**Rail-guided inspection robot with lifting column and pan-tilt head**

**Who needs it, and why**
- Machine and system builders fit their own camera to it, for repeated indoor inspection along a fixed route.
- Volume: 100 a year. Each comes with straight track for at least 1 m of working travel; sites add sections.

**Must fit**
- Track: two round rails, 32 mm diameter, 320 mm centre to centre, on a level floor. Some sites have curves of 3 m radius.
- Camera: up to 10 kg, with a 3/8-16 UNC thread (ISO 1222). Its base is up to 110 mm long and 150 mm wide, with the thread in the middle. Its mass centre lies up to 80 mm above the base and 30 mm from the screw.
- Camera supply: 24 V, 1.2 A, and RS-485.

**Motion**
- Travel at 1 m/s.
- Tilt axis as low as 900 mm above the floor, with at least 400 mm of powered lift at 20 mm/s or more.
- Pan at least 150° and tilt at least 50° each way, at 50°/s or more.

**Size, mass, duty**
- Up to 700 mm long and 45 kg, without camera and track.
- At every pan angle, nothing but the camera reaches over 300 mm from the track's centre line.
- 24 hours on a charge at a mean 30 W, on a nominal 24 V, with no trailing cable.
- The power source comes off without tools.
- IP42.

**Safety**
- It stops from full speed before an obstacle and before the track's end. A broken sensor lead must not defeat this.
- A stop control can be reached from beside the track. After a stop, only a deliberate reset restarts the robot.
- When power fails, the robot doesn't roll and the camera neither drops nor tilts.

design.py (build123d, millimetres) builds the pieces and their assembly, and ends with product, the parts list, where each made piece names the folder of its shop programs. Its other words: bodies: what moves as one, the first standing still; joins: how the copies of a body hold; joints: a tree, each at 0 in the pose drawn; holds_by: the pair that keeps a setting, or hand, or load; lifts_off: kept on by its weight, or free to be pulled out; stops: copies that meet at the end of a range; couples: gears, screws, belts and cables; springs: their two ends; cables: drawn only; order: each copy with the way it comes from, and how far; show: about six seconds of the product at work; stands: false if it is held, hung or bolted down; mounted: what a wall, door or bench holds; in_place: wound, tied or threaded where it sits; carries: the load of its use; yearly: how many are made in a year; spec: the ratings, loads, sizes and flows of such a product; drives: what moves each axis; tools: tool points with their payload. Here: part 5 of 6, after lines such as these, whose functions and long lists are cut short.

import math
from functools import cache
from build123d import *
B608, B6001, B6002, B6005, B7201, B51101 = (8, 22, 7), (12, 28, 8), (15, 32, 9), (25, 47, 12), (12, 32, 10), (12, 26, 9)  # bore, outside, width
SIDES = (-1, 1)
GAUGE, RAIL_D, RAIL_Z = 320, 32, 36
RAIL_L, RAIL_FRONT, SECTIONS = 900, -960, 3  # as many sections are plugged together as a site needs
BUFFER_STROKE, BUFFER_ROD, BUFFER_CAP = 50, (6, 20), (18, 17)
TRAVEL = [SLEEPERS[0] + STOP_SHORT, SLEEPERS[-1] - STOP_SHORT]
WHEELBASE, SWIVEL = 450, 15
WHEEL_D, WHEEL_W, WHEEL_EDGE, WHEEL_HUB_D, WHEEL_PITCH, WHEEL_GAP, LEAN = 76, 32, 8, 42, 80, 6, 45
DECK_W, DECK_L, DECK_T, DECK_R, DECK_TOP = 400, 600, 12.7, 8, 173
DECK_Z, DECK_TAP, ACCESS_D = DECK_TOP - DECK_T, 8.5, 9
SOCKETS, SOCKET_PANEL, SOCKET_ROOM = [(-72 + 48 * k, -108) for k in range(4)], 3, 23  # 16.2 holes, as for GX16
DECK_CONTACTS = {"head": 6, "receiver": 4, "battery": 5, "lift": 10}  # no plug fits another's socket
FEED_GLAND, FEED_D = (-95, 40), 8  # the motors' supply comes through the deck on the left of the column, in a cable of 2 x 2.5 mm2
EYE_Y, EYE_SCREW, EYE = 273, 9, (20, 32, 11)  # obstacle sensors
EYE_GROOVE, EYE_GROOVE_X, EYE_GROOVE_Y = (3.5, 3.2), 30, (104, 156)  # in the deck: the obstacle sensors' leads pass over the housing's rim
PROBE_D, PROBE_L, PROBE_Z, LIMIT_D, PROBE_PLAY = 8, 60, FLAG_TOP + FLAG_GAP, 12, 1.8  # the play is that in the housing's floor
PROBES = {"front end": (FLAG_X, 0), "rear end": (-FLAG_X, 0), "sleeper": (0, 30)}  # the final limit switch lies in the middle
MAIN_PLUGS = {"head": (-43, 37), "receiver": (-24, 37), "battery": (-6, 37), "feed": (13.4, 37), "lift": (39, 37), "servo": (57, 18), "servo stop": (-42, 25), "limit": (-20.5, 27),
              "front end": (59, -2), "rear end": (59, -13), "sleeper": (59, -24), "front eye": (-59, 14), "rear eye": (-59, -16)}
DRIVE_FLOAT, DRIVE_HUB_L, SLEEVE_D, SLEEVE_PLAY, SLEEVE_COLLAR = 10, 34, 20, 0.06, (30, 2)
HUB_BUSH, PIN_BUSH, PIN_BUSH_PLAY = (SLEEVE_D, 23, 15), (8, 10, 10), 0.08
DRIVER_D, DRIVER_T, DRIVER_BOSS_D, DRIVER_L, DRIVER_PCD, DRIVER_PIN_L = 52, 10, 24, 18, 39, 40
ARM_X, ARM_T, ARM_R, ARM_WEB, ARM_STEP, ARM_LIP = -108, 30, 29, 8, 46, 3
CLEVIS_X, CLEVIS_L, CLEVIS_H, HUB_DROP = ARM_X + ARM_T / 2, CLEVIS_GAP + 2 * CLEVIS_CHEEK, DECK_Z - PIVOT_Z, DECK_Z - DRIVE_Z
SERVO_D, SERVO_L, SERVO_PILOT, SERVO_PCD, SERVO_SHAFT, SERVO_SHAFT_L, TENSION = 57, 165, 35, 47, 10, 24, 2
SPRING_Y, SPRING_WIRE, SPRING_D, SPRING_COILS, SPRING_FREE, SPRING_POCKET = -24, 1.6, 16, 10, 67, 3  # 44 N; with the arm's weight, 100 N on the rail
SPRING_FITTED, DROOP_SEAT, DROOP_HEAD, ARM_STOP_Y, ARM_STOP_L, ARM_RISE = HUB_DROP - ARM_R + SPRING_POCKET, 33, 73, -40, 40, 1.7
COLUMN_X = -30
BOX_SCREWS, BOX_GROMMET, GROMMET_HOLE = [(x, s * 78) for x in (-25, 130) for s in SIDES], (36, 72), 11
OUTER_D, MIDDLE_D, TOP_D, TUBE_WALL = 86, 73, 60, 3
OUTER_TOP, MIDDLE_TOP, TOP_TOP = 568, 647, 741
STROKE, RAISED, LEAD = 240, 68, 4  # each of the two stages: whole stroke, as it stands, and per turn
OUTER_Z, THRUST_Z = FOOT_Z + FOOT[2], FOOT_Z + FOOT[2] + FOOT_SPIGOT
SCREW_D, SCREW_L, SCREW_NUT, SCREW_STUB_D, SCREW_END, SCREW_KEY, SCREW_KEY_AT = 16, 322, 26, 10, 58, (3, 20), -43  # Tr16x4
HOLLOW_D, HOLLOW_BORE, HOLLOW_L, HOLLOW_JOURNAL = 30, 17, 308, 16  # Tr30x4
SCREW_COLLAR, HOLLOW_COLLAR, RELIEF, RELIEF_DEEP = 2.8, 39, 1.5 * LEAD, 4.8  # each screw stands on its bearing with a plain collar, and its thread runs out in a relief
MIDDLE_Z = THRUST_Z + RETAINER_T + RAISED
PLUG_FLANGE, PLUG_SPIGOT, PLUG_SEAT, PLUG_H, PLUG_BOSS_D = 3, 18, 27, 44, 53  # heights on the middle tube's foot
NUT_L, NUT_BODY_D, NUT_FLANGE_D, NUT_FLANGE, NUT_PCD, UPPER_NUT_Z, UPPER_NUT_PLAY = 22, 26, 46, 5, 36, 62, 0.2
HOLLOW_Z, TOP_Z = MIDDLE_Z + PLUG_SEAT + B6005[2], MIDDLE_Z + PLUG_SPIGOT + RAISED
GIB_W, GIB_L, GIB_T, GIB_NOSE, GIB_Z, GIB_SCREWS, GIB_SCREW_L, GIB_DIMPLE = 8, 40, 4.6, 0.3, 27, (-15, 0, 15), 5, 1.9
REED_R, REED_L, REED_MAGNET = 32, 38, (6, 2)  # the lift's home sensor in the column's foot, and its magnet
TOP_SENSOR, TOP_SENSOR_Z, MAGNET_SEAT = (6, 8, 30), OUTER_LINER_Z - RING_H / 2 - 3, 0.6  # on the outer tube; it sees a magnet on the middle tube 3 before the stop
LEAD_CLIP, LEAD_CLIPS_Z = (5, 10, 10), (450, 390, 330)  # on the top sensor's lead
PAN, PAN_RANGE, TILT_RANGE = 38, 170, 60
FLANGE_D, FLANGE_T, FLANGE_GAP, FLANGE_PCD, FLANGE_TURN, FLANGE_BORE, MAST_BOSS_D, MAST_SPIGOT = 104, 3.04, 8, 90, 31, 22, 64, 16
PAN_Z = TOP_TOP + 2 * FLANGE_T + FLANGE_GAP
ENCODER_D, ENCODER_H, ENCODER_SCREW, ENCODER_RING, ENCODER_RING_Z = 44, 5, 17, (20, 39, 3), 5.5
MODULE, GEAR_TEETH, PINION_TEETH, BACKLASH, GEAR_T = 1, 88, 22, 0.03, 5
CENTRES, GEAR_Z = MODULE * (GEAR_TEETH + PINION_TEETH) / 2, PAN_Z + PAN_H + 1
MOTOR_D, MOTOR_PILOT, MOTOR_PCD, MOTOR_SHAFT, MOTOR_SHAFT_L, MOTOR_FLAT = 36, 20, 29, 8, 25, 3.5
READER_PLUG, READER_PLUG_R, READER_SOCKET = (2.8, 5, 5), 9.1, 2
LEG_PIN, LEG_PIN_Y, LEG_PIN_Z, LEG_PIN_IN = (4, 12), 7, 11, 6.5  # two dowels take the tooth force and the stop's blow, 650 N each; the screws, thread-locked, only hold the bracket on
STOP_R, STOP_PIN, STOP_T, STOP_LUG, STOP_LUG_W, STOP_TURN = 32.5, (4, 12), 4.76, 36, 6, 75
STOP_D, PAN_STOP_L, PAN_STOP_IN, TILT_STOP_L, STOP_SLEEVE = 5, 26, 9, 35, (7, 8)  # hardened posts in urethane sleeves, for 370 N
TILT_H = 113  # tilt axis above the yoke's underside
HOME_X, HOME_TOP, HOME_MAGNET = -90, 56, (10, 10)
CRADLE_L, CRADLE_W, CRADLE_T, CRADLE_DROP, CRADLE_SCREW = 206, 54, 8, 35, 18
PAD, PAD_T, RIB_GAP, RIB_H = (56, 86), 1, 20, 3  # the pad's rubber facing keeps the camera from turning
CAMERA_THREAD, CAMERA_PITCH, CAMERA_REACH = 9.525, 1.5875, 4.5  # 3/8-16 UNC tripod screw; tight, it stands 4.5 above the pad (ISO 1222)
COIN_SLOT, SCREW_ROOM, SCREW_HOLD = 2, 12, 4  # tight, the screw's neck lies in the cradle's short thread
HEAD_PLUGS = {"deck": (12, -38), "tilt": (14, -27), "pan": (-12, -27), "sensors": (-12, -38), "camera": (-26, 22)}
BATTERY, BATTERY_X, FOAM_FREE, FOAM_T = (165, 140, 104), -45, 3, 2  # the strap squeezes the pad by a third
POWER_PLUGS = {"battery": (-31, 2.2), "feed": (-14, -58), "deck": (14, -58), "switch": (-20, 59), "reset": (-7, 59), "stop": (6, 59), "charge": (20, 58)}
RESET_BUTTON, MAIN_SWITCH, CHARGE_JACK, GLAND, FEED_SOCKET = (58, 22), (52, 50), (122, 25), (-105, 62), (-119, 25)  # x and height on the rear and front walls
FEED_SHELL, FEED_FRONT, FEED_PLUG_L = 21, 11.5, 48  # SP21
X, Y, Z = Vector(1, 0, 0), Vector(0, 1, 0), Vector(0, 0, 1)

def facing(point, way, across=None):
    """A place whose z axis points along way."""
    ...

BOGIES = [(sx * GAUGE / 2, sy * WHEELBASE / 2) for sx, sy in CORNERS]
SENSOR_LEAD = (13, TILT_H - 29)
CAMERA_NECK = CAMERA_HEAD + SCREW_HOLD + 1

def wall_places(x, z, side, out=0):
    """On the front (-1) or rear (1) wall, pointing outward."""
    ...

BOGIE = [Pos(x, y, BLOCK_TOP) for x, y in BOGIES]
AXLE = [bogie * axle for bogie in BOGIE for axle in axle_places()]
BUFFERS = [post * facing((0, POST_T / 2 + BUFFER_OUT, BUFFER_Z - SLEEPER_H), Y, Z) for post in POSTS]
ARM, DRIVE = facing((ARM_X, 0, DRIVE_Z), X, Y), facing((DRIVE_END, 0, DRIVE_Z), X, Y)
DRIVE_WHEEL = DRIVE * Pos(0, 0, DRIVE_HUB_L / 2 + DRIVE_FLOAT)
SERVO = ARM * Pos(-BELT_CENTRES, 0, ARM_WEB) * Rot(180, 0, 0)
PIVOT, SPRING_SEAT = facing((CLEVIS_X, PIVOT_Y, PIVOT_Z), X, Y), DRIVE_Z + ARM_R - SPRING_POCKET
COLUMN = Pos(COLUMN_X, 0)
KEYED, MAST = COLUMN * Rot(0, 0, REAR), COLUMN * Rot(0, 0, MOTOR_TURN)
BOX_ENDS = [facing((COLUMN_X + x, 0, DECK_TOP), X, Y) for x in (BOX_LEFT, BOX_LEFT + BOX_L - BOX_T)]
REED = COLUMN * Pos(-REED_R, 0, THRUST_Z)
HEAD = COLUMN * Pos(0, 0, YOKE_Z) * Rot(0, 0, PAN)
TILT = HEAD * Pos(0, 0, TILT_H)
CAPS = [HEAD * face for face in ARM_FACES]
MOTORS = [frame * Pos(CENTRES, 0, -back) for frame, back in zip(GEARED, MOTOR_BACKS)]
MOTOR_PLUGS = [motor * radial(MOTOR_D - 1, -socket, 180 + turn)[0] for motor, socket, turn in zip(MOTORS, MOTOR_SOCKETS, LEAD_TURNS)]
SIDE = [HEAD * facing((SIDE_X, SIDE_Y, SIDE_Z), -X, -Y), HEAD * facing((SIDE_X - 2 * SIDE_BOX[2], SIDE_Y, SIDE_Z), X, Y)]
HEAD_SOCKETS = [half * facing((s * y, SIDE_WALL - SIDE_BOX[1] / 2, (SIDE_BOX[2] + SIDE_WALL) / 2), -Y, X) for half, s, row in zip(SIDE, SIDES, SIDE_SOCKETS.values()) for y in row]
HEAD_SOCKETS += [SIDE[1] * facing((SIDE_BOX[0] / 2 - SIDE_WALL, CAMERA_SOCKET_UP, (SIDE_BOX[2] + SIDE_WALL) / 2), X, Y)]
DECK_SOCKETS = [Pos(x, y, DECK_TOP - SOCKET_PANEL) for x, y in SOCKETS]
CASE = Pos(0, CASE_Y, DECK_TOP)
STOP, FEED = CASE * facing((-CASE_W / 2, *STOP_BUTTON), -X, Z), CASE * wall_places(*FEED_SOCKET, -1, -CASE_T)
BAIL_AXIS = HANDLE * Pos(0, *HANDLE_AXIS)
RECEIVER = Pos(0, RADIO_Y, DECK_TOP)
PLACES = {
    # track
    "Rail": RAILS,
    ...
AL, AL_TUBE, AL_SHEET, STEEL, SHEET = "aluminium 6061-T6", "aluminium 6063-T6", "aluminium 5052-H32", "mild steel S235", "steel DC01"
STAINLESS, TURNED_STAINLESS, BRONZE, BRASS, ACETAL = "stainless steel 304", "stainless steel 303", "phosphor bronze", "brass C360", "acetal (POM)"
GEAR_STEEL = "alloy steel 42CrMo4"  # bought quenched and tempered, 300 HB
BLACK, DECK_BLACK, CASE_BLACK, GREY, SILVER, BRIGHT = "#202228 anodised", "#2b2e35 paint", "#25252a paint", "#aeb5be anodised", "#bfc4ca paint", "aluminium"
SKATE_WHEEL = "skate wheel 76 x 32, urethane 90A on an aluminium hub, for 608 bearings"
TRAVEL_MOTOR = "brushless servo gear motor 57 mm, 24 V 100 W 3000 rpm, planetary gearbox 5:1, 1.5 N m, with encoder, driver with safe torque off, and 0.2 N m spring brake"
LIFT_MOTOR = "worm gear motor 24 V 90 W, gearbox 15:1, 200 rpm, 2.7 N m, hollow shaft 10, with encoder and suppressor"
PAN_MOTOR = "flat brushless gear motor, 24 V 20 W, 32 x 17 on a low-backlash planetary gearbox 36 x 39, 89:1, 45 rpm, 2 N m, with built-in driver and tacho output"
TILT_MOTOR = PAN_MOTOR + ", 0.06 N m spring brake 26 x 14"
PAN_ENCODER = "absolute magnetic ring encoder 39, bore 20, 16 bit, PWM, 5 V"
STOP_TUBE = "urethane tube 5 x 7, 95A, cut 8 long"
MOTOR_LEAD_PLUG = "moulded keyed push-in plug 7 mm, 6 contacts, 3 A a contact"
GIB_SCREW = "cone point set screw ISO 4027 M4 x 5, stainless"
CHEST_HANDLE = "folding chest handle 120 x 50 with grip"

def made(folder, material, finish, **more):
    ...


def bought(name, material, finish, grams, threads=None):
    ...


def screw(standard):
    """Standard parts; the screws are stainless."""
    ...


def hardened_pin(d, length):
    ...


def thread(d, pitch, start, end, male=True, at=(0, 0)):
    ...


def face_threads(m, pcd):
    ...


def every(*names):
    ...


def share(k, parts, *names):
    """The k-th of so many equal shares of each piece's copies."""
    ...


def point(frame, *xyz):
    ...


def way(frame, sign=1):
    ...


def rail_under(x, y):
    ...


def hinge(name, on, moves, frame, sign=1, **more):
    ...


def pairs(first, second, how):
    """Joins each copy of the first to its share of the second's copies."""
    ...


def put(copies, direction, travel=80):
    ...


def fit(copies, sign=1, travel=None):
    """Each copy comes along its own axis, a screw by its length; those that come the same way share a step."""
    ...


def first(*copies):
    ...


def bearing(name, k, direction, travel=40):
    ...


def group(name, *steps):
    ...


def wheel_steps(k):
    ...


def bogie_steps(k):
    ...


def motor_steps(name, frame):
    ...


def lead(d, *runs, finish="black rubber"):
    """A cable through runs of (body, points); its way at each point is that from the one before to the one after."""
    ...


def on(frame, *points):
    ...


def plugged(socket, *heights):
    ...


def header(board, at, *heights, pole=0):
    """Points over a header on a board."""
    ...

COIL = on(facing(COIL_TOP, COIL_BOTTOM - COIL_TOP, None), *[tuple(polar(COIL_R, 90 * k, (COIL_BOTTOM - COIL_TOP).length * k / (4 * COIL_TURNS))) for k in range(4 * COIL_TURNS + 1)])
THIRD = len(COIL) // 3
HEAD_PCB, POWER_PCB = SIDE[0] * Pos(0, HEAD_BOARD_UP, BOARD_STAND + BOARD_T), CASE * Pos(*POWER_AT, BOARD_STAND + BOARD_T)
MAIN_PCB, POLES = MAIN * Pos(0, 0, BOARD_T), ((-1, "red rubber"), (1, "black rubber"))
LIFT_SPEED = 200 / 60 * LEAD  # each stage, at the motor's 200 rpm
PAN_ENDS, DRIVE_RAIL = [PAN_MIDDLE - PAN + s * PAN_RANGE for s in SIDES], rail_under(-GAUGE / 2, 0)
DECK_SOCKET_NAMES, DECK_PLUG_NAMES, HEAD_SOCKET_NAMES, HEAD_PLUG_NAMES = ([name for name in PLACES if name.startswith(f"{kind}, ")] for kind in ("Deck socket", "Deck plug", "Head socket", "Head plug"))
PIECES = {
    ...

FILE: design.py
    "Battery": bought("lithium battery pack 25.9 V 40 Ah (7S8P 21700) with protection board, thermistor and keyed plug", "PVC", "blue plastic", 4500),
    "Battery strap": made("battery_strap", SHEET, CASE_BLACK),
    "Strap nut": screw("ISO4032 M4"),
    "Stop button": bought("emergency stop button, 22 hole, latching, 1 NC 24 V 5 A", "PC", "red plastic", 45, thread(22, 1, 0, -14)),
    "Stop button nut": bought("panel nut M22x1", "PA6", "black plastic", 2, thread(22, 1, 0, 4, False)),
    "Reset button": bought("momentary push button, 12 hole, 1 NO 24 V 2 A", "PC", "blue plastic", 7, thread(12, 1, 0, -11)),
    "Reset button nut": bought("panel nut M12x1", BRASS, "nickel", 1, thread(12, 1, 0, 2, False)),
    "Main switch": {"bought": "SWITCH rocker", "finish": "black plastic"},
    "Charging socket": screw("JACK 5.5x2.1"),
    "Charging socket nut": screw("ISO4035 M8x1"),
    "Cable gland": {"bought": "GLAND M12", "finish": "black plastic"},
    "Gland nut": bought("hex lock nut M12x1.5, 15 across flats, 2.8 high", BRASS, "nickel", 2, thread(12, 1.5, 0, 2.8, False)),
    "Feed socket": bought("sealed round panel socket SP21, female, 2 contacts, 30 A a contact", "PA6", "black plastic", 14, thread(FEED_SHELL, 1, 0, FEED_FRONT)),
    "Feed socket nut": bought("panel nut M21x1", "PA6", "black plastic", 1, thread(FEED_SHELL, 1, 0, 3, False)),
    "Feed plug": bought("sealed keyed cable plug SP21, male, 2 pins, 30 A a pin, for a cable of 7 to 12", "PA6", "black plastic", 24, thread(FEED_SHELL, 1, 5.5, FEED_FRONT + 0.2, False)),
    "Power lid": made("power_lid", SHEET, CASE_BLACK),
    "Lid angle": made("lid_angle", SHEET, CASE_BLACK),
    "Lid gasket": made("lid_gasket", "foam", "black foam"),
    "Lid clinch nut": screw("CLINCH M3"),
    "Lid screw, thread lock": screw("ISO7380 M3x6"),
    "Handle plate": bought(CHEST_HANDLE, STAINLESS, "chrome", 90),
    "Handle screw": screw("ISO7380 M5x10"),
    "Handle nut": screw("ISO7040 M5"),
    "Thumb screw": bought("knurled thumb screw M5 x 12", STAINLESS, "stainless steel", 9, thread(5, 0.8, 0, -12)),
    # handle
    "Handle bail": bought(CHEST_HANDLE, STAINLESS, "chrome", 90),
    "Handle grip": bought(CHEST_HANDLE, "PVC", "black plastic", 18),
    # bogies
    "Bogie block": made("bogie_block", AL_TUBE, BLACK),
    "Swivel bush": bought("sintered bronze bush 12 x 16 x 25", "sintered bronze", "bronze", 15),
    "Bogie plate": made("bogie_plate", AL, BLACK),
    "Bogie plate screw": screw("ISO10642 M5x12"),
    "Bogie end": made("bogie_end", AL, BLACK),
    "Bogie end screw": screw("ISO7380 M4x8"),
    "Thrust bearing race": bought("thrust ball bearing 12 x 26 x 9, open, greased", "bearing steel 100Cr6", "steel", 14),
    "Axle spacer": bought("skate bearing spacer 8.1 x 12 x 10", AL, "aluminium", 2),
    "Wheel bearing inner ring": screw("BEARING 608"),
    "Wheel spacer": bought("skate bearing spacer 8.1 x 12 x 10", AL, "aluminium", 2),
    "Axle washer": bought("spacer 8.1 x 12 x 4", AL, "aluminium", 1),
    "Axle bolt, thread lock": screw("ISO4017 M8x50"),
    # wheels
    "Wheel tyre": bought(SKATE_WHEEL, "TPU", "#17171b plastic", 110),
    "Wheel hub": bought(SKATE_WHEEL, AL, "aluminium", 45),
    "Wheel bearing outer ring": screw("BEARING 608"),
    # drive arm
    "Drive arm": made("drive_arm", AL, BLACK),
    "Pivot bush": bought("flanged bronze bush 10 x 12 x 12, flange 18 x 1", "sintered bronze", "bronze", 5),
    "Drive bearing outer ring": screw("BEARING 6001"),
    "Bearing spacer": made("bearing_spacer", AL, "aluminium"),
    "Drive bearing retainer": made("retainer", STAINLESS, "stainless steel"),
    "Drive retainer screw": screw("ISO10642 M3x10"),
    "Travel motor": bought(TRAVEL_MOTOR, "steel", "black paint", 1850, face_threads(4, SERVO_PCD)),
    "Travel motor screw, thread lock": screw("ISO7380 M4x16"),
    "Drive belt": bought("toothed belt HTD 5M, 9 wide, 290 long", "rubber CR", "black rubber", 12),
    # travel rotor
    "Travel motor shaft": bought(TRAVEL_MOTOR, "steel", "steel", 20),
    "Motor pulley": bought("toothed pulley HTD 5M, 15 teeth, D bore 10", AL, "aluminium", 13),
    # drive wheel
    "Drive shaft": made("drive_shaft", "steel C45", "blackened steel"),
    "Drive bearing inner ring": screw("BEARING 6001"),
    "Shaft spacer": bought("spacer sleeve 12.1 x 16 x 11", STEEL, "steel", 7),
    "Drive key": bought("parallel key DIN 6885 A 4 x 4 x 14", "steel C45", "steel", 1.7),
    "Wheel pulley": bought("toothed pulley HTD 5M, 36 teeth, bore 12, keyway", AL, "aluminium", 90),
    "Drive sleeve": made("drive_sleeve", TURNED_STAINLESS, "stainless steel"),
    "Driver": made("driver", AL, BLACK),
    "Driver pin": hardened_pin(PIN_BUSH[0], DRIVER_PIN_L),
    "Drive hub": made("drive_hub", AL, BRIGHT),
    "Hub bush": bought("dry-running polymer plain bush 20 x 23 x 15", ACETAL, "ivory plastic", 2.2),
    "Pin bush": bought("dry-running polymer plain bush 8 x 10 x 10", ACETAL, "ivory plastic", 0.4),
    "Drive tread": made("drive_tread", "TPU", "orange plastic"),
    "Hub felt ring": bought("felt sealing ring 44 x 3, to stretch over a shaft of 20", "felt", "grey felt", 1.3),
    "Drive end washer": bought("fender washer 4.3 x 20 x 1.5", STAINLESS, "stainless steel", 3.5),
    "Drive end screw, thread lock": screw("ISO4762 M4x12"),
    # lift screw
    "Lift screw": made("lift_screw", "steel C45", "steel", threads=thread(SCREW_D, LEAD, SCREW_COLLAR + RELIEF, SCREW_L)),
    "Lift bearing inner ring": bought("angular contact ball bearing 7201, 12 x 32 x 10", "bearing steel 100Cr6", "steel", 11),
    "Lift support washer": bought("support washer DIN 988 S 12 x 18 x 1.2", "spring steel", "steel", 1.3),
    "Lift lock nut, thread lock": bought("bearing lock nut KM1, M12x1", STEEL, "steel", 7, thread(12, 1, 0, 4, False)),
    "Lift key": bought("parallel key DIN 6885 A 3 x 3 x 20", "steel C45", "steel", 1.4),
    "Lift motor output": bought(LIFT_MOTOR, "steel", "steel", 130),
    # middle stage
    "Middle foot": made("middle_foot", AL, "aluminium"),
    "Lower nut": made("lower_nut", BRONZE, "bronze", threads=thread(SCREW_D, LEAD, 0, NUT_L, False)),
    "Lower nut screw, thread lock": screw("ISO10642 M4x12"),
    "Lift home magnet": screw("MAGNET 6x2"),
    "Stage bearing outer ring": screw("BEARING 6005"),
    "Stage bearing circlip": bought("internal circlip DIN 472, bore 47", "spring steel", "blackened steel", 6),
    "Middle tube": made("middle_tube", AL_TUBE, GREY, threads=thread(MIDDLE_D - 5, 1, MIDDLE_TOP - MIDDLE_Z - PLUG_FLANGE, MIDDLE_TOP - MIDDLE_Z - PLUG_FLANGE - 8, False)),
    "Middle ring": made("middle_ring", ACETAL, "white plastic"),
    "Middle ring screw": screw("ISO4762 M3x8"),
    "Lift top magnet": screw("MAGNET 6x2"),
    "Middle gib": made("gib", ACETAL, "white plastic"),
    "Middle gib screw, thread lock": bought(GIB_SCREW, STAINLESS, "stainless steel", 0.3, thread(4, 0.7, 0, 1.8 - GIB_SCREW_L)),
    "Middle liner": made("middle_liner", ACETAL, "white plastic"),
    "Middle wiper": bought("felt wiper ring 60 x 63.5 x 2.6", "felt", "grey felt", 0.3),
    "Middle collar": made("middle_collar", AL, BRIGHT),
    # hollow screw
    "Hollow screw": made("hollow_screw", "steel C45", "steel", threads=thread(HOLLOW_D, LEAD, HOLLOW_COLLAR + RELIEF, HOLLOW_L)),
    "Slide key": made("slide_key", BRONZE, "bronze"),
    "Key circlip": bought("external circlip DIN 471, shaft 30", "spring steel", "blackened steel", 3.3),
    "Stage bearing inner ring": screw("BEARING 6005"),
    "Hollow screw circlip": bought("external circlip DIN 471, shaft 25", "spring steel", "blackened steel", 2),
    # top stage
    "Top tube": made("top_tube", AL_TUBE, GREY),
    "Top ring": made("top_ring", ACETAL, "white plastic"),
    "Top ring screw": screw("ISO4762 M3x3"),
    "Upper nut": made("upper_nut", BRONZE, "bronze", threads=thread(HOLLOW_D, LEAD, 0, NUT_L, False)),
    "Upper nut screw": screw("ISO10642 M3x10"),
    "Mast cap": made("mast_cap", AL, BRIGHT),
    "Mast cap screw": screw("ISO10642 M3x10"),
    "Slot seal": bought("slit self-adhesive EPDM foam cable seal 9 x 9, bore 3, cut 8 long", "foam", "black foam", 0.1),
    "Flange spacer": bought("hex spacer M6 x 8, tapped through, stainless", STAINLESS, "stainless steel", 4, thread(6, 1, 0, FLANGE_GAP, False)),
    "Head flange": made("head_flange", STAINLESS, "stainless steel"),
    "Flange bolt": screw("ISO7380 M6x20"),
    "Flange nut": screw("ISO4032 M6"),
    "Pan housing": made("pan_housing", AL, BLACK),
    "Pan housing screw": screw("ISO10642 M3x10"),
    "Pan bearing outer ring": screw("BEARING 6005"),
    "Pan encoder reader": bought(PAN_ENCODER, "FR4", "green", 10, [t for s in SIDES for t in thread(3, 0.5, 0, ENCODER_H, False, (0, s * ENCODER_SCREW))]),
    "Pan encoder screw": screw("ISO10642 M3x8"),
    "Pan encoder plug": bought("keyed crimp plug, 3 contacts, 1.25 pitch", "PA6", "white plastic", 0.1),
    "Pan bracket": made("pan_bracket", AL, BLACK),
    "Pan bracket pin": hardened_pin(*LEG_PIN),
    "Pan bracket screw": screw("ISO10642 M4x16"),
    "Pan stop": hardened_pin(STOP_D, PAN_STOP_L),
    "Pan stop sleeve": bought(STOP_TUBE, "TPU", "black plastic", 0.2),
    "Pan motor": bought(PAN_MOTOR, "steel", "steel", 320, face_threads(3, MOTOR_PCD)),
    "Pan motor screw": screw("ISO10642 M3x10"),
    "Pan motor can": made("motor_can", AL, BLACK),
    "Pan motor plug": bought(MOTOR_LEAD_PLUG, "TPE", "black plastic", 1),
    "Pan can screw": screw("ISO4026 M3x3"),
    # pan rotor
    "Pan motor shaft": bought(PAN_MOTOR, "steel", "steel", 14),
    "Pan pinion": made("pinion", GEAR_STEEL, "blackened steel"),
    "Pan pinion screw, thread lock": screw("ISO4026 M4x5"),
    # yoke
    "Yoke": made("yoke", AL, BLACK),
    "Yoke cover": made("yoke_cover", AL, BLACK),
    "Yoke bolt": screw("ISO7380 M6x60"),
    "Yoke cover screw": screw("ISO7380 M3x10"),
    "Yoke lead sleeve": bought("slit silicone cable sleeve 3 x 6, cut 3 long", "silicone", "black rubber", 0.07),
    "Yoke inlet sleeve": bought("slit silicone cable sleeve 6.5 x 8.5, cut 3 long", "silicone", "black rubber", 0.1),
    "Pan spindle": made("pan_spindle", "steel C45", "blackened steel"),
    "Spindle screw, thread lock": screw("ISO10642 M4x40"),
    "Spindle cap": made("spindle_cap", AL, BLACK),
    "Pan gear": made("head_gear", GEAR_STEEL, "steel"),
    "Pan stop pin": hardened_pin(*STOP_PIN),
    "Pan bearing inner ring": screw("BEARING 6005"),
    "Pan lock nut": bought("bearing lock nut KM5, M25x1.5, self-locking", STEEL, "steel", 28, thread(25, 1.5, 0, 7, False)),
    "Pan encoder ring": bought(PAN_ENCODER, "steel", "blackened steel", 15),
    "Home sensor, thread lock": bought("Hall proximity sensor M8x1, 24 V NPN, 15 mm", BRASS, "nickel", 18, thread(8, 1, 0, -PROBE_L)),
    "Tilt bearing outer ring": screw("BEARING 6002"),
    "Bearing cap": made("bearing_cap", AL, BLACK),
    "Bearing cap screw": screw("ISO10642 M3x12"),
    "Tilt encoder plug": bought("moulded keyed push-in plug 5 mm, 3 contacts", "TPE", "black plastic", 0.5),
    "Cap plug": bought("silicone cord 5, cut 3 long", "silicone", "black rubber", 0.07),
    "Tilt encoder": bought("absolute magnetic angle encoder module 26 x 8, 14 bit, PWM, 5 V", "PBT-GF30", "green", 6),
    "Tilt stop": hardened_pin(STOP_D, TILT_STOP_L),
    "Tilt stop sleeve": bought(STOP_TUBE, "TPU", "black plastic", 0.2),
    "Tilt bracket": made("tilt_bracket", AL, BLACK),
    "Tilt bracket screw": screw("ISO4762 M4x16"),
    "Tilt motor": bought(TILT_MOTOR, "steel", "steel", 340, face_threads(3, MOTOR_PCD)),
    "Tilt motor screw": screw("ISO10642 M3x10"),
    "Tilt motor can": made("tilt_can", AL, BLACK),
    "Tilt motor plug": bought(MOTOR_LEAD_PLUG, "TPE", "black plastic", 1),
    "Tilt can screw": screw("ISO4026 M3x3"),
    "Yoke lug": made("yoke_lug", AL, BLACK),
    "Lug screw": screw("ISO10642 M4x25"),
    "Side box": made("side_box", AL, BLACK),
    "Side box screw": screw("ISO7380 M4x30"),
    "Head board standoff": screw("STANDOFF M3x8"),
    "Head board": made("head_board", "FR4", "green"),
    "Head board screw": screw("ISO7380 M3x6"),
    "Side cover": made("side_cover", AL, BLACK),
    "Side cover screw": screw("ISO10642 M3x25"),
    "Head socket, deck": bought("GX12 panel socket, male, 6 contacts, 3 A a contact", "zinc", "nickel", 6, thread(12, 1, 0, 10)),
    "Head socket, tilt": bought("GX12 panel socket, female, 6 contacts, 3 A a contact", "zinc", "nickel", 6, thread(12, 1, 0, 10)),
    "Head socket, pan": bought("GX12 panel socket, female, 7 contacts, 3 A a contact", "zinc", "nickel", 6, thread(12, 1, 0, 10)),
    "Head socket, sensors": bought("GX12 panel socket, female, 5 contacts, 3 A a contact", "zinc", "nickel", 6, thread(12, 1, 0, 10)),
    "Head socket, camera": bought("GX12 panel socket, female, 4 contacts, 5 A a contact", "zinc", "nickel", 6, thread(12, 1, 0, 10)),
    "Head socket nut": bought("panel nut M12x1", BRASS, "nickel", 1, thread(12, 1, 0, 2, False)),
    "Head plug, deck": bought("GX12 keyed cable plug, female, 6 contacts, 3 A a contact", "zinc", "nickel", 13, thread(12, 1, 5.5, 10.2, False)),
    "Head plug, tilt": bought("GX12 keyed cable plug, male, 6 contacts, 3 A a contact", "zinc", "nickel", 13, thread(12, 1, 5.5, 10.2, False)),
    "Head plug, pan": bought("GX12 keyed cable plug, male, 7 contacts, 3 A a contact", "zinc", "nickel", 13, thread(12, 1, 5.5, 10.2, False)),
    "Head plug, sensors": bought("GX12 keyed cable plug, male, 5 contacts, 3 A a contact", "zinc", "nickel", 13, thread(12, 1, 5.5, 10.2, False)),
    # tilt rotor
    "Tilt motor shaft": bought(TILT_MOTOR, "steel", "steel", 14),
    "Tilt pinion": made("pinion", GEAR_STEEL, "blackened steel"),
    "Tilt pinion screw, thread lock": screw("ISO4026 M4x5"),
    # cradle
    "Cradle": made("cradle", AL, BLACK, threads=thread(CAMERA_THREAD, CAMERA_PITCH, SCREW_HOLD - CRADLE_T, -CRADLE_T, False)),
    "Camera pad": made("camera_pad", "rubber", "black rubber"),
    "Camera screw": made("camera_screw", TURNED_STAINLESS, "blackened steel", threads=thread(CAMERA_THREAD, CAMERA_PITCH, 0, CAMERA_NECK)),
    "Home magnet": {"bought": "MAGNET 10x10", "finish": "blackened steel"},
    "Hanger": made("hanger", AL, BLACK),
    "Hanger screw": screw("ISO10642 M4x20"),
    "Trunnion": made("trunnion", AL, BLACK),
    "Trunnion screw, thread lock": screw("ISO10642 M4x30"),
    "Tilt gear": made("head_gear", GEAR_STEEL, "blackened steel"),
    "Stop ring": made("stop_ring", STEEL, "blackened steel"),
    "Tilt bearing inner ring": screw("BEARING 6002"),
    "Encoder magnet": bought("neodymium disc magnet 6 x 2.5, diametrally magnetised", "NdFeB", "stainless steel", 0.5),
}

product = {
    "name": "Rail-guided inspection robot with lifting column and pan-tilt head",
    "yearly": 100,
    "pieces": PIECES,
    "bodies": {
        "track": every("Rail", "Rail pin", "Sleeper", "Rail screw", "Buffer post", "Buffer post screw", "Track buffer", "Buffer nut", "Limit magnet", "Track flag", "Track flag nut", "End flag", "End flag screw"),
        **{f"buffer rod {k}": [f"Buffer rod-{k}"] for k in (1, 2)},
        "chassis": every("Deck", "Swivel post", "Swivel post screw, thread lock", "Thrust washer", "Thrust bearing shaft washer", "Swivel end washer", "Swivel end screw, thread lock",
            "Obstacle sensor", "Obstacle sensor screw", *DECK_SOCKET_NAMES, "Deck socket nut", *DECK_PLUG_NAMES, "Main board", "Main board standoff", "Main board screw", "Drive housing", "Drive housing screw",
            "Corner seal", "Slot filler", "Slot filler screw", "Striker", "Striker screw", "Feed gland", "Sensor bracket", "Sensor bracket screw", "Track sensor", "Track sensor nut", "Final limit switch", "Limit switch nut",
            "Clevis", "Clevis pin", "Clevis screw", "Pivot pin", "Pivot clip", "Arm spring",
            "Arm stop", "Droop bolt, thread lock", "Pillar", "Column foot", "Column foot screw", "Lift bearing outer ring", "Lift bearing retainer", "Lift retainer screw", "Lift motor",
            "Lift motor screw", "Lift home sensor, thread lock", "Lift top sensor", "Lead clip", "Column box", "Box end", "Box grommet", "Sensor grommet", "Column box screw", "Column socket", "Socket screw", "Socket clamp screw",
            "Outer tube", "Outer tube screw", "Grease plug washer", "Grease plug", "Outer gib", "Outer gib screw, thread lock", "Outer liner", "Outer wiper", "Outer collar", "Outer collar screw", "Receiver", "Receiver screw, thread lock", "Aerial",
            "Receiver plug", "Power case", "Case side", "Button side", "Case clinch nut", "Power board standoff", "Strap stud", "Power board", "Power board screw", "Battery pad", "Battery", "Battery strap",
            "Strap nut", "Stop button", "Stop button nut", "Reset button", "Reset button nut", "Main switch", "Charging socket", "Charging socket nut", "Cable gland", "Gland nut", "Power lid", "Lid clinch nut", "Lid screw, thread lock",
            "Lid angle", "Lid gasket", "Feed socket", "Feed socket nut", "Feed plug", "Handle plate", "Handle screw", "Handle nut", "Thumb screw"),
        "handle": every("Handle bail", "Handle grip"),
        **{f"bogie {k + 1}": share(k, 4, "Bogie block", "Swivel bush", "Bogie plate", "Bogie plate screw", "Bogie end", "Bogie end screw", "Thrust bearing race", "Axle spacer",
            "Wheel bearing inner ring", "Wheel spacer", "Axle washer", "Axle bolt, thread lock") for k in range(4)},
        **{f"wheel {k + 1}": share(k, 16, "Wheel tyre", "Wheel hub", "Wheel bearing outer ring") for k in range(16)},
        "drive arm": every("Drive arm", "Pivot bush", "Drive bearing outer ring", "Bearing spacer", "Drive bearing retainer", "Drive retainer screw", "Travel motor", "Travel motor screw, thread lock",
            "Drive belt"),
        "travel rotor": every("Travel motor shaft", "Motor pulley"),
        "drive shaft": every("Drive shaft", "Drive bearing inner ring", "Shaft spacer", "Drive key", "Wheel pulley", "Drive sleeve", "Driver", "Driver pin", "Hub felt ring", "Drive end washer",
            "Drive end screw, thread lock"),
        "drive wheel": every("Drive hub", "Hub bush", "Pin bush", "Drive tread"),
        "lift screw": every("Lift screw", "Lift bearing inner ring", "Lift support washer", "Lift lock nut, thread lock", "Lift key", "Lift motor output"),
        "middle stage": every("Middle foot", "Lower nut", "Lower nut screw, thread lock", "Lift home magnet", "Stage bearing outer ring", "Stage bearing circlip", "Middle tube", "Middle ring",
            "Middle ring screw", "Lift top magnet", "Middle gib", "Middle gib screw, thread lock", "Middle liner", "Middle wiper", "Middle collar"),
        "hollow screw": every("Hollow screw", "Slide key", "Key circlip", "Stage bearing inner ring", "Hollow screw circlip"),
        "top stage": every("Top tube", "Top ring", "Top ring screw", "Upper nut", "Upper nut screw", "Mast cap", "Mast cap screw", "Slot seal", "Flange spacer", "Head flange", "Flange bolt",
            "Flange nut", "Pan housing", "Pan housing screw", "Pan bearing outer ring", "Pan encoder reader", "Pan encoder screw", "Pan encoder plug", "Pan bracket", "Pan bracket pin", "Pan bracket screw", "Pan stop", "Pan stop sleeve",
            "Pan motor", "Pan motor screw", "Pan motor can", "Pan motor plug", "Pan can screw"),
        "pan rotor": every("Pan motor shaft", "Pan pinion", "Pan pinion screw, thread lock"),
        "yoke": every("Yoke", "Yoke cover", "Yoke bolt", "Yoke cover screw", "Yoke lead sleeve", "Yoke inlet sleeve", "Pan spindle", "Spindle screw, thread lock", "Spindle cap", "Pan gear",
            "Pan stop pin", "Pan bearing inner ring", "Pan lock nut", "Pan encoder ring", "Home sensor, thread lock", "Tilt bearing outer ring", "Bearing cap", "Bearing cap screw", "Tilt encoder plug",
            "Cap plug", "Tilt encoder", "Tilt stop", "Tilt stop sleeve", "Tilt bracket", "Tilt bracket screw", "Tilt motor", "Tilt motor screw", "Tilt motor can", "Tilt motor plug", "Tilt can screw",
            "Yoke lug", "Lug screw", "Side box", "Side box screw", "Head board standoff", "Head board", "Head board screw", "Side cover", "Side cover screw", *HEAD_SOCKET_NAMES, "Head socket nut",
            *HEAD_PLUG_NAMES),
        "tilt rotor": every("Tilt motor shaft", "Tilt pinion", "Tilt pinion screw, thread lock"),
        "cradle": every("Cradle", "Camera pad", "Camera screw", "Home magnet", "Hanger", "Hanger screw", "Trunnion", "Trunnion screw, thread lock", "Tilt gear", "Stop ring", "Tilt bearing inner ring",
            "Encoder magnet"),
    },
    "joins": [
        *pairs("Rail pin", "Rail", "press"), *pairs("Clevis pin", "Clevis", "press"), *pairs("Swivel bush", "Bogie block", "press"), *pairs("Wheel bearing outer ring", "Wheel hub", "press"),
        *pairs("Pivot bush", "Drive arm", "press"), *pairs("Drive tread", "Drive hub", "glue"), *pairs("Motor pulley", "Travel motor shaft", "glue"),
        *pairs("Box end", "Column box", "weld"), *pairs("Case side", "Power case", "weld"), *pairs("Button side", "Power case", "weld"), *pairs("Lid angle", "Power lid", "weld"),  # TIG
        *pairs("Hub bush", "Drive hub", "press"), *pairs("Pin bush", "Drive hub", "press"), *pairs("Driver pin", "Driver", "press"), *pairs("Pan bracket pin", "Pan housing", "press"),
        *pairs("Middle collar", "Middle tube", "glue"),  # low-strength thread lock
        *pairs("Column socket", "Outer tube", "clamp"), *pairs("Lift home magnet", "Middle foot", "glue"), *pairs("Main switch", "Power case", "snap"),
        *pairs("Lift top magnet", "Middle tube", "glue"), *pairs("Lift top sensor", "Outer tube", "glue"),
        *pairs("Receiver plug", "Receiver", "press"),  # pushed on by hand, and held by the friction of its shell and contacts
        *pairs("Battery pad", "Power case", "glue"), *pairs("Camera pad", "Cradle", "glue"), *pairs("Lid gasket", "Power lid", "glue"), *pairs("Corner seal", "Drive housing", "glue"),
        *pairs("Lead clip", "Outer tube", "glue"), *pairs("Slot seal", "Mast cap", "glue"),  # these six are self-adhesive
        *pairs("Case clinch nut", "Power case", "press"), *pairs("Power board standoff", "Power case", "press"), *pairs("Strap stud", "Power case", "press"), *pairs("Lid clinch nut", "Lid angle", "press"),
        *pairs("Head board standoff", "Side box", "press"), *pairs("Spindle cap", "Pan spindle", "press"), *pairs("Pan stop pin", "Pan gear", "press"), *pairs("Pan encoder ring", "Pan spindle", "glue"),
        *pairs("Tilt bearing inner ring", "Trunnion", "press"), *pairs("Home magnet", "Cradle", "glue"), ["Encoder magnet-1", "Trunnion-2", "glue"], ["Tilt encoder-1", "Bearing cap-2", "glue"],
        *pairs("Pan stop", "Pan bracket", "press"), *pairs("Tilt stop", "Yoke", "press"), *pairs("Pan stop sleeve", "Pan stop", "press"), *pairs("Tilt stop sleeve", "Tilt stop", "press"), *pairs("Hub felt ring", "Drive sleeve", "press"),
        *pairs("Pan encoder plug", "Pan encoder reader", "press"), *pairs("Pan motor plug", "Pan motor can", "press"), *pairs("Tilt motor plug", "Tilt motor can", "press"), *pairs("Yoke lead sleeve", "Yoke", "press"),
        *pairs("Yoke inlet sleeve", "Yoke", "press"), ["Cap plug-1", "Bearing cap-1", "press"], ["Tilt encoder plug-1", "Bearing cap-2", "press"],
    ],

    "joints": [
        {"name": "travel", "type": "slide", "on": "track", "moves": "chassis", "at": [0, 0, RAIL_Z], "axis": [0, 1, 0], "range": TRAVEL, "lifts_off": True},
        *[{"name": f"buffer {k + 1}", "type": "slide", "on": "track", "moves": f"buffer rod {k + 1}", "at": point(frame, 0, 0, 0), "axis": way(frame, -1), "range": [0, BUFFER_STROKE], "holds_by": "load"}
          for k, frame in enumerate(BUFFERS)],
        # nothing holds the bogies: they swivel freely, and the rail steers them through curves
        *[hinge(f"swivel {k + 1}", "chassis", f"bogie {k + 1}", BOGIE[k], range=[-SWIVEL, SWIVEL], holds_by="load") for k in range(4)],
        *[hinge(f"wheel {k + 1}", f"bogie {k // 4 + 1}", f"wheel {k + 1}", AXLE[k] * Pos(0, 0, WHEEL_GAP + WHEEL_W / 2)) for k in range(16)],
        hinge("drive arm", "chassis", "drive arm", PIVOT, -1, range=[0, ARM_RISE]),  # off the track it sinks as far, onto the droop bolt
        hinge("drive wheel", "drive arm", "drive shaft", ARM * Pos(0, 0, ARM_T / 2), -1),
        {"name": "wheel float", "type": "slide", "on": "drive shaft", "moves": "drive wheel", "at": point(DRIVE_WHEEL, 0, 0, 0), "axis": [1, 0, 0], "range": [-DRIVE_FLOAT, DRIVE_FLOAT], "holds_by": "load"},
        hinge("travel rotor", "drive arm", "travel rotor", SERVO),
        # both stages rise together: 480 in all
        {"name": "lift", "type": "slide", "on": "chassis", "moves": "middle stage", "at": [COLUMN_X, 0, OUTER_TOP], "axis": [0, 0, 1], "range": [-RAISED, STROKE - RAISED]},
        {"name": "upper lift", "type": "slide", "on": "middle stage", "moves": "top stage", "at": [COLUMN_X, 0, MIDDLE_TOP], "axis": [0, 0, 1], "range": [-RAISED, STROKE - RAISED]},
        hinge("lift screw", "chassis", "lift screw", COLUMN * Pos(0, 0, THRUST_Z - B7201[2])),
        hinge("hollow screw", "middle stage", "hollow screw", COLUMN * Pos(0, 0, HOLLOW_Z - B6005[2] / 2)),
        hinge("pan", "top stage", "yoke", COLUMN * Pos(0, 0, GEAR_Z), range=PAN_ENDS),
        hinge("pan rotor", "top stage", "pan rotor", MOTORS[0]),
        hinge("tilt", "yoke", "cradle", TILT * facing((0, 0, 0), X), range=[-TILT_RANGE, TILT_RANGE]),
        hinge("tilt rotor", "yoke", "tilt rotor", MOTORS[1]),
        hinge("handle", "chassis", "handle", BAIL_AXIS * facing((0, 0, 0), X), range=[0, 90], holds_by="hand"),
    ],
    "stops": [
        {"joint": "travel", "at": TRAVEL[0], "between": ["Striker-1", "Buffer rod-1"]}, {"joint": "travel", "at": TRAVEL[1], "between": ["Striker-2", "Buffer rod-2"]},
        {"joint": "drive arm", "at": 0, "between": ["Drive tread-1", DRIVE_RAIL]}, {"joint": "drive arm", "at": ARM_RISE, "between": ["Drive arm-1", "Arm stop-1"]},
        {"joint": "wheel float", "at": -DRIVE_FLOAT, "between": ["Drive hub-1", "Driver-1"]}, {"joint": "wheel float", "at": DRIVE_FLOAT, "between": ["Drive hub-1", "Drive sleeve-1"]},
        {"joint": "lift", "at": -RAISED, "between": ["Middle foot-1", "Lift bearing retainer-1"]}, {"joint": "lift", "at": STROKE - RAISED, "between": ["Middle ring-1", "Outer liner-1"]},
        {"joint": "upper lift", "at": -RAISED, "between": ["Top tube-1", "Middle foot-1"]}, {"joint": "upper lift", "at": STROKE - RAISED, "between": ["Top ring-1", "Middle liner-1"]},
        *[{"joint": "pan", "at": end, "between": ["Pan stop pin-1", "Pan stop sleeve-1"]} for end in PAN_ENDS],
        {"joint": "handle", "at": 0, "between": ["Handle grip-1", "Power lid-1"]}, {"joint": "handle", "at": 90, "between": ["Handle bail-1", "Handle plate-1"]},
    ],
    "couples": [
        {"follows": "drive wheel", "drive": "travel", "between": ["Drive tread-1", DRIVE_RAIL], "friction": True},
        {"follows": "travel rotor", "drive": "drive wheel", "between": ["Motor pulley-1", "Wheel pulley-1"], "belt": "Drive belt-1"},
        *[{"follows": f"wheel {k + 1}", "drive": "travel", "between": [f"Wheel tyre-{k + 1}", rail_under(*BOGIES[k // 4])], "friction": True} for k in range(16)],
        {"follows": "lift screw", "drive": "lift", "ratio": -360 / LEAD, "between": ["Lift screw-1", "Lower nut-1"]},
        {"follows": "hollow screw", "drive": "lift screw", "ratio": 1, "between": ["Slide key-1", "Lift screw-1"]},
        {"follows": "upper lift", "drive": "hollow screw", "ratio": -LEAD / 360, "between": ["Upper nut-1", "Hollow screw-1"]},
        {"follows": "pan rotor", "drive": "pan", "ratio": -GEAR_TEETH / PINION_TEETH, "between": ["Pan pinion-1", "Pan gear-1"]},
        {"follows": "tilt rotor", "drive": "tilt", "ratio": -GEAR_TEETH / PINION_TEETH, "between": ["Tilt pinion-1", "Tilt gear-1"]},
    ],
    "springs": [{"copy": "Arm spring-1", "from": ["drive arm", [CLEVIS_X, SPRING_Y, SPRING_SEAT]], "to": ["chassis", [CLEVIS_X, SPRING_Y, DECK_Z]]}],
    "drives": [
        # The bogies only sit on the rails. With the camera raised, a step of 60 N leaves 70 N on the unloaded axle against 19 N of side force, and a ramp to the peak 50 against 36:
        # so the spring brake gives 56 N, and the controller ramps the force, and keeps it to 60 N while the column is raised
        # At an end flag, or if a sensor's lead breaks, the robot brakes from 1 m/s in 430 and creeps the rest of the 590. Should it run on, the final limit switch opens the stop circuit
        {"joint": "travel", "by": ["Travel motor-1", "Travel motor shaft-1"], "rated": 80, "peak": 120, "speed": 1000, "brake": True},
        # 2.7 N m on both screws at 22% give 930 N; the head rises twice as fast as the middle tube, with half this force. Both threads lock themselves
        {"joint": "lift", "by": ["Lift motor-1", "Lift motor output-1"], "rated": 800, "peak": 1500, "speed": round(LIFT_SPEED)},
        # 2 N m x 4; 45 rpm give 67 degrees a second
        {"joint": "pan", "by": ["Pan motor-1", "Pan motor shaft-1"], "rated": 7.5, "peak": 12, "speed": 60},
        {"joint": "tilt", "by": ["Tilt motor-1", "Tilt motor shaft-1"], "rated": 7.5, "peak": 12, "speed": 60, "brake": True},
    ],
    "tools": [{"on": "Cradle-1", "at": point(TILT, 0, 0, PAD_T - CRADLE_DROP), "payload_kg": 10}],
    # Supply rails
    #   battery, 25.9 V 40 Ah (21 to 29.4 V), charged at 4 A through the rear socket, a diode and the 5 A fuse F3 -> XT60 plug, 2.5 mm2 -> power board
    #   logic, 2.6 A: 3 A fuse F2, main switch -> deck plug 3 (5 A pins, 5 x 0.5 mm2) -> main board; 2 A of it on through deck plug 1 and the coiled cable to the head board
    #   motor, 11 A, 18 A peak: 20 A fuse F1, stop relays K1 and K2 (30 A each) in series -> XT60, feed plug (30 A pins), 2 x 2.5 mm2, XT60 -> main board,
    #     with fuses of 10 A for the servo, 7 A for the lift and 3 A for the head. The coiled cable has 6 x 0.34 mm2 on 3 A pins: motor, logic, two returns and the bus
    #   K1 and K4 charge the motor rail through a PTC, and the charged rail pulls K2 in. Dropped, K4 lays the PTC from the rail to ground: it takes what the motors feed back, and bridges no relay
    #   stop circuit: the relays' coils, the servo's safe-torque-off input and the feed of its brake all lie in series with the stop button, the final limit switch, the main board's watchdog switch
    #     and the self-holding relay K3. A stop cuts all four drives, both spring brakes close, and only the reset button starts them again. The watchdog also trips on the operator's stop,
    #     or when the radio falls silent. The controller reads the holding circuit, the link between K1 and K2 and the motor rail, and so finds a stop or a welded contact
    #   camera, 24 V 1.5 A and RS-485: regulated by a 9 to 36 V converter on the head board, resetting fuse -> head socket 5; its own lead and video transmitter come with the camera
    #   12 V 0.5 A: converter on the main board -> deck plug 2 -> receiver;  5 V 0.5 A: a converter on each board -> controller and encoders
    # Loads and inputs
    #   travel servo (5 A, 8 A peak; its own driver reads its encoder): motor rail and RS-485 in one lead from the main board, safe torque off and brake feed in a second
    #   lift motor (3.8 A, limited to 7 A by a shunt and comparator) and its encoder: MOSFET bridge on the main board, through deck plug 4 (10 x 0.34 mm2; two 4 A pins and cores for each motor lead)
    #   lift home and top sensors: inputs of the main board, through deck plug 4; they end the stroke short of the stops
    #   two end sensors, sleeper sensor, two obstacle sensors: normally closed inputs of the main board, so a broken lead reads as an end or an obstacle; leads under the deck.
    #     An obstacle sensor's field takes in both rails and the robot's whole width from 410 ahead on, down to the floor
    #   pan motor (0.9 A, 1.4 A peak; its own driver): resetting fuse, speed, direction and tacho lines of the head board, with the ring encoder on head plug 3, through yoke and spindle
    #   tilt motor (the same) and its brake: resetting fuse, like lines and the brake switch of the head board, head plug 2
    #   tilt encoder and home sensor: inputs of the head board, head plug 4
    "cables": [
        # coiled cable to the head
        lead(6, ("yoke", plugged(HEAD_SOCKETS[0], 34, 60)), ("top stage", [(-155, -131, 709), (-149, -131, 645), (-127, -124, 585), *COIL[:THIRD]]), ("middle stage", COIL[THIRD:2 * THIRD]),
             ("chassis", [*COIL[2 * THIRD:], (-76, -110, 300), (-74, -110, 265), *plugged(DECK_SOCKETS[0], 60, 38)])),
        # the motors' supply: in the power box, over the deck, and under it
        *[lead(3.5, ("chassis", [*header(POWER_PCB, POWER_PLUGS["feed"], 10, 30, pole=-2 * s), *on(CASE, (45, -82, 48 + 2 * s), (-20, -80, 32 + 2 * s), (-95, -77, 25 + 2 * s)), *on(FEED, (7, 2 * s, -19), (0, 2 * s, -11))]), finish=colour)
          for s, colour in POLES],
        lead(FEED_D, ("chassis", [*plugged(FEED, FEED_PLUG_L - 4, FEED_PLUG_L + 14), (-123, 14, 202), (-118, -2, 218), (-107, 2, 236), (-98, 22, 238), *on(Pos(*FEED_GLAND, DECK_TOP), (0, -3, 46), (0, 0, 25), (0, 0, -16))])),
        *[lead(3.5, ("chassis", [*on(Pos(*FEED_GLAND, DECK_Z), (0, 2 * s, -3), (2, 2 * s - 2, -18)), (-76, 22 + 3 * s, 128), (-40, -14 + 3 * s, 122), (10, -28 + 2 * s, 112), (44, -25 + 2 * s, 108),
                                 *header(MAIN_PCB, MAIN_PLUGS["feed"], 32, 10, pole=-2 * s)]), finish=colour) for s, colour in POLES],
        # logic supply and stop circuit, from the power box to the deck
        lead(6.5, ("chassis", [*header(POWER_PCB, POWER_PLUGS["deck"], 8, 24), *on(CASE, (0, -80, 55), (-80, -76, 62)), *plugged(CASE * wall_places(*GLAND, -1), -14, 0, 24), (-121, 40, 252), (-126, -20, 246), (-116, -85, 226),
                             (-78, -126, 208), (-24, -136, 202), (36, -138, 203), (74, -136, 203), (91, -128, 234), (77, -120, 278), (42, -113, 296), (18, -109, 262), *plugged(DECK_SOCKETS[2], 56, 38)])),
        # lift motor, home sensor and top sensor
        lead(7, ("chassis", [*plugged(DECK_SOCKETS[3], 38, 52), (52, -112, 243), (20, -116, 240), (4, -104, 226), (22, -90, 220), (60, -88, 222), (110, -88, 222), (146, -60, 224), (152, 0, 232), (143, 32, 243),
                             *plugged(BOX_ENDS[1] * Pos(BOX_GROMMET), 5, -10), (98, 24, 234), (100, 0, 217)])),
        lead(3, ("chassis", [*on(REED, (0, 0, -REED_L), (0, 3, -REED_L - 9)), (-58, 18, 186), (-44, 34, 186), (0, 36, 190), (50, 34, 204), (84, 18, 218), (96, 0, 217)])),
        lead(3, ("chassis", [*on(KEYED, *[(OUTER_D / 2 + r, 0, z) for r, z in ((3, TOP_SENSOR_Z - TOP_SENSOR[2] / 2), *((LEAD_CLIP[0] / 2, z) for z in LEAD_CLIPS_Z), (9, 302), (11, 280))]), (-44, 55, 267), (-70, 48, 264), (-86, 43, 263), (-95, 38, 253),
                             *plugged(BOX_ENDS[0] * Pos(BOX_GROMMET), -7, 0, 7), (-62, 46, 245), (-30, 51, 243), (20, 46, 238), (70, 26, 228), (96, 2, 218)])),
        # receiver: supply and data
        lead(3, ("chassis", [*plugged(DECK_SOCKETS[1], 38, 56), (-22, -114, 243), (-40, -122, 226), (-62, -122, 232), (-87, -140, 258), (-111, -160, 243), (-109, -172, 215), (-84, -174, 191), *on(RECEIVER, (-58, 20, 12), (-41, 20, 12))])),
        lead(4, ("chassis", [*on(RECEIVER, (65, -5, 12), (76, -2, 9)), (80, -170, 177), (62, -140, 176), (20, -128, 177), (-14, -124, 190), (-20, -122, 216), (-23, -113, 226), *plugged(DECK_SOCKETS[1], 38)])),
        # under the deck
        *[lead(d, ("chassis", [*plugged(socket, -11, -22), (x, -85, 132), *on(MAIN_PCB, (MAIN_PLUGS[end][0], 58, 24)), *header(MAIN_PCB, MAIN_PLUGS[end], 20, 7)]))
          for socket, (x, _), end, d in zip(DECK_SOCKETS, SOCKETS, DECK_CONTACTS, (6, 4, 6.5, 7))],
        lead(6, ("chassis", header(MAIN_PCB, MAIN_PLUGS["servo"], 8, 26)), ("drive arm", [(108, -40, 104), (100, -72, 90), *plugged(SERVO, -SERVO_L - 14, -SERVO_L)])),
        lead(4, ("chassis", [*header(MAIN_PCB, MAIN_PLUGS["servo stop"], 8, 22), (22, -4, 112), (92, -8, 104)]), ("drive arm", [(116, -34, 96), (104, -76, 78), *on(SERVO, (0, 10, -SERVO_L - 16), (0, 10, -SERVO_L))])),
        *[lead(3, ("chassis", [(*spot, PROBE_Z + PROBE_L), (*spot, PROBE_Z + PROBE_L + 12), (76, 22, 118), *header(MAIN_PCB, MAIN_PLUGS[end], 20, 5)])) for end, spot in PROBES.items()],
        lead(3, ("chassis", [(0, 0, PROBE_Z + PROBE_L), (2, 2, PROBE_Z + PROBE_L + 12), (22, 14, 122), (36, 0, 122), *header(MAIN_PCB, MAIN_PLUGS["limit"], 20, 5)])),
        *[lead(3, ("chassis", [(0, s * (EYE_Y - EYE[1] / 2), DECK_Z - 5), (8, s * 220, DECK_Z - 4), *[(EYE_GROOVE_X, s * y, DECK_Z + z) for y, z in ((164, -3), (144, 1.6), (130, 1.6), (118, 1.6), (104, -6))],
                               (22, s * 84, 134), (12, s * 66, 128), *header(MAIN_PCB, MAIN_PLUGS[end], 20, 5)])) for s, end in zip(SIDES, ("front eye", "rear eye"))],
        # in the power box
        *[lead(3.5, ("chassis", [*on(CASE, (BATTERY_X + BATTERY[0] / 2, -20 - 3 * s, 50), (48, -20 - 3 * s, 50)), *header(POWER_PCB, POWER_PLUGS["battery"], 30, 10, pole=-2 * s)]), finish=colour) for s, colour in POLES],
        *[lead(2, ("chassis", [*on(CASE * wall_places(*spot, 1), (2 * s, 0, -depth), (2 * s, 0, -depth - 10)), *header(POWER_PCB, POWER_PLUGS[end], 24, 6, pole=s)]), finish=colour)
          for spot, depth, end in ((MAIN_SWITCH, 17, "switch"), (RESET_BUTTON, 20, "reset"), (CHARGE_JACK, 13, "charge")) for s, colour in POLES],
        *[lead(2, ("chassis", [*on(STOP, (2 * s, 0, -42), (2 * s, 0, -60)), *on(CASE, (30, 84, 58 + 2 * s), (80, 66, 56 + 2 * s)), *header(POWER_PCB, POWER_PLUGS["stop"], 24, 6, pole=s)]), finish=colour) for s, colour in POLES],
        # head
        *[lead(d, ("yoke", [*plugged(socket, -11, -17), *header(HEAD_PCB, at, 15, 6)])) for socket, at, d in zip(HEAD_SOCKETS, HEAD_PLUGS.values(), (5, 3, 3, 3, 4))],
        lead(3, ("yoke", [*plugged(HEAD_SOCKETS[1], 34, 46), *on(HEAD, (-182, 22, -42), (-190, 44, -10), (-208, 55, 50)), *plugged(MOTOR_PLUGS[1], 19, 9.5, 5.5)])),
        lead(3, ("yoke", [*plugged(HEAD_SOCKETS[2], 34, 44), *on(HEAD, (-206, -4, -46), (-204, 16, -34), (-165, 36, -14), (-122, 44, 10), (-110, 36, 17), (-108, 14, 17), (-94, 10, 20), (-80, 9, 20.5), (-68, 4, 20), (-52, -10, 15), (-32, -21, 14),
                                                                 (-8, -21, 14), (0, -13, 14), (0, -1, 6), (0, 0, -20))]),
             ("top stage", [*on(MAST, (0, 0, PAN_Z + 4), (6, 0, TOP_TOP + 7.5), (16, 0, TOP_TOP + 7)), *plugged(MOTOR_PLUGS[0], 9.5, 5.5)]), finish="#2a2c5a rubber"),
        lead(1.5, ("top stage", on(MAST, (READER_PLUG_R, 0, PAN_Z + READER_SOCKET - READER_PLUG[2]), (8, 0, TOP_TOP + 9.5), (5, 0, TOP_TOP + 9)))),  # the ring encoder joins it; inside the spindle its cores lie loose, to twist
        lead(3, ("yoke", [*plugged(HEAD_SOCKETS[3], 34, 42), *on(HEAD, (-180, 10, -42), (-155, 2, -39), (-124, 0, -27), (-97, 0, -20), (HOME_X, 0, -12), (HOME_X, 0, HOME_TOP - PROBE_L))]), finish="grey rubber"),
        lead(3, ("yoke", [*plugged(HEAD_SOCKETS[3], 34, 42), *on(HEAD, (-166, 14, -42), (-125, 14, -42), (-98, 26, -20), (-102, 42, 8), (-108, 34, 17), (-106, 13, 14), (-92, 13, 9), (-80, 13, 8.5), (-70, 10, 8.5), (-50, -10, 9), (-32, -21, 9), (32, -21, 9),
                                                                 (55, -6, 9), (70, 4, 8.5), (80, 9, 8.5), (92, 10, 9), (116, 10, 18), (140, 10, 42), (146.5, 11, 62), (146, 12, 76), (149, *SENSOR_LEAD), (152, *SENSOR_LEAD), (156, *SENSOR_LEAD), (161, 18, 87), (161, 29, 98), (158, 31, 110), (158, 26, TILT_H), (158, 21, TILT_H))]), finish="grey rubber"),
    ],
    "order": [
        *put("Sleeper", Z), *[step for k in range(SECTIONS) for step in put(share(k, SECTIONS, "Rail"), Y if k else Z, 30) + put(share(k, SECTIONS, "Rail pin"), Y, 30)], *fit("Rail screw"),
        *fit("Buffer post"), *fit("Buffer post screw"), *[step for k, frame in enumerate(BUFFERS, 1) for step in put([f"Track buffer-{k}", f"Buffer rod-{k}"], way(frame), 100)], *fit("Buffer nut", 1, 90),
        *fit("Limit magnet"), *fit("Track flag nut"), *fit("Track flag"), *fit("End flag"), *fit("End flag screw"),
        *[step for k in range(16) for step in wheel_steps(k)],
        *[step for k in range(4) for step in bogie_steps(k)],
        *group("drive wheel", first("Drive hub-1"), fit("Hub bush"), fit("Pin bush"), put("Drive tread", -X)),
        *group("drive sleeve", first("Drive sleeve-1"), put("Hub felt ring", X)),
        *group("driver", first("Driver-1"), fit("Driver pin")),
        *group("clevis", first("Clevis-1"), fit("Clevis pin")),
        *group("drive arm", first("Drive arm-1"), fit("Pivot bush"), bearing("Drive bearing", 1, X), put("Bearing spacer", X), put("Shaft spacer", X), bearing("Drive bearing", 2, X), fit("Drive bearing retainer"),
               fit("Drive retainer screw"), put("Drive shaft", X, 130), put("Drive key-1", Y, 20), put(["Travel motor-1", "Travel motor shaft-1"], X), fit("Travel motor screw, thread lock"), put("Motor pulley", -X), put("Wheel pulley", -X, 110),
               [{"put": ["Drive belt-1"], "in_place": "wound"}],  # an endless belt: it goes on together with its two pulleys, and the motor's slots tighten it
               put("@drive sleeve", -X, 90), put("@drive wheel", -X), put("Drive key-2", Y, 20), put("@driver", -X), put("Drive end washer", -X), fit("Drive end screw, thread lock"), fit("Arm spring")),
        *group("drive housing", first("Drive housing-1"), fit("Corner seal", 1, 120)),
        *group("sensor bracket", first("Sensor bracket-1"), fit("Track sensor", 1, 70), fit("Track sensor nut", 1, 40), fit("Final limit switch", 1, 70), fit("Limit switch nut", 1, 40)),
        # where the two bearings' widths don't fill their seat, a shim goes in with them; it is not drawn
        *group("lift drive", first("Column foot-1"), fit("Lift home sensor, thread lock", -1, 45), bearing("Lift bearing", 1, Z), bearing("Lift bearing", 2, Z), fit("Lift bearing retainer"), fit("Lift retainer screw"), put("Lift screw", Z),
               put("Lift support washer", -Z, 50), fit("Lift lock nut, thread lock", 1, 50), put("Lift key", X, 20), put(["Lift motor-1", "Lift motor output-1"], -Z), fit("Lift motor screw")),
        *group("column box", first("Column box-1"), put("Box end-1", -X), put("Box end-2", X), put("Column socket", Z), fit("Socket screw"), put("Sensor grommet", -X), put("Box grommet", X)),
        *group("outer liner", first("Outer liner-1"), put("Outer gib", way(PLACES["Outer gib screw, thread lock"][0]), 10)),
        *group("middle liner", first("Middle liner-1"), put("Middle gib", way(PLACES["Middle gib screw, thread lock"][0]), 10)),
        *group("hollow screw", first("Hollow screw-1"), fit("Slide key"), put("Key circlip-2", -Z, 60), put("Key circlip-1", -Z, 40), bearing("Stage bearing", 1, -Z), put("Hollow screw circlip", -Z, 20)),
        *group("middle tube", first("Middle tube-1"), put("Middle ring", -Z), fit("Lift top magnet")),
        *group("middle stage", first("Middle foot-1"), put("Lift home magnet", -Z), put("Lower nut", -Z), fit("Lower nut screw, thread lock"), put("@hollow screw", Z), put("Stage bearing circlip", Z, 320), put("@middle tube", Z, 360), fit("Middle ring screw")),
        *group("top stage", first("Top tube-1"), put("Upper nut", -Z, 100), fit("Upper nut screw"), put("Top ring", -Z), fit("Top ring screw")),
        *group("cradle", first("Cradle-1"), put("Camera pad", Z), put("Camera screw", -Z), put("Home magnet", Z), fit("Hanger"), fit("Hanger screw")),
        *group("side cover", first("Side cover-1"), fit(every(*HEAD_SOCKET_NAMES[2:]), -1, 15), fit(every("Head socket nut")[2:])),
        *group("tilt drive", first("Tilt bracket-1"), motor_steps("Tilt", MOTORS[1]), fit("Tilt motor can", -1, 80), fit("Tilt can screw"), fit("Tilt motor plug", 1, 12)),
        *group("tilt cap", first("Bearing cap-2"), fit("Tilt encoder", -1)),
        *group("yoke", first("Yoke-1"), fit("Pan spindle", 1, 120), put("Pan gear", -Z, 90), fit("Spindle screw, thread lock"), put("Pan stop pin", -Z), fit("Spindle cap"), fit("Home sensor, thread lock", -1, 70), fit("Tilt stop", 1, 40), fit("Tilt stop sleeve"),
               put("@cradle", Z, 100), put("Tilt gear", Z, 100), put("Stop ring", way(HEAD * facing((0, 0, 0), Y)), 100), fit("Trunnion", -1, 60), fit("Trunnion screw, thread lock"),
               bearing("Tilt bearing", 1, way(CAPS[0])), bearing("Tilt bearing", 2, way(CAPS[1])), fit("Encoder magnet"), fit(["Bearing cap-1"]), put("@tilt cap", way(CAPS[1])), fit("Bearing cap screw"),
               fit("Tilt encoder plug", 1, 16), fit("Cap plug", 1, 8), fit("Yoke lead sleeve", 1, 8), fit("Yoke inlet sleeve", 1, 8),
               put("@tilt drive", way(HEAD * facing((0, 0, 0), Y))), fit("Tilt bracket screw"), fit("Yoke cover"), fit("Yoke bolt"), fit("Yoke cover screw"), fit("Yoke lug"), fit("Lug screw"),
               fit("Side box"), fit("Head board standoff"), fit("Side box screw"), fit(every(*HEAD_SOCKET_NAMES[:2]), -1, 15), fit(every("Head socket nut")[:2]), fit("Head board"), fit("Head board screw"),
               put("@side cover", way(SIDE[0])), fit("Side cover screw")),
        *group("head flange", first("Head flange-1"), put("Pan encoder reader", Z), fit("Pan encoder screw"), fit("Flange bolt"), put("Flange spacer", -Z, 20)),
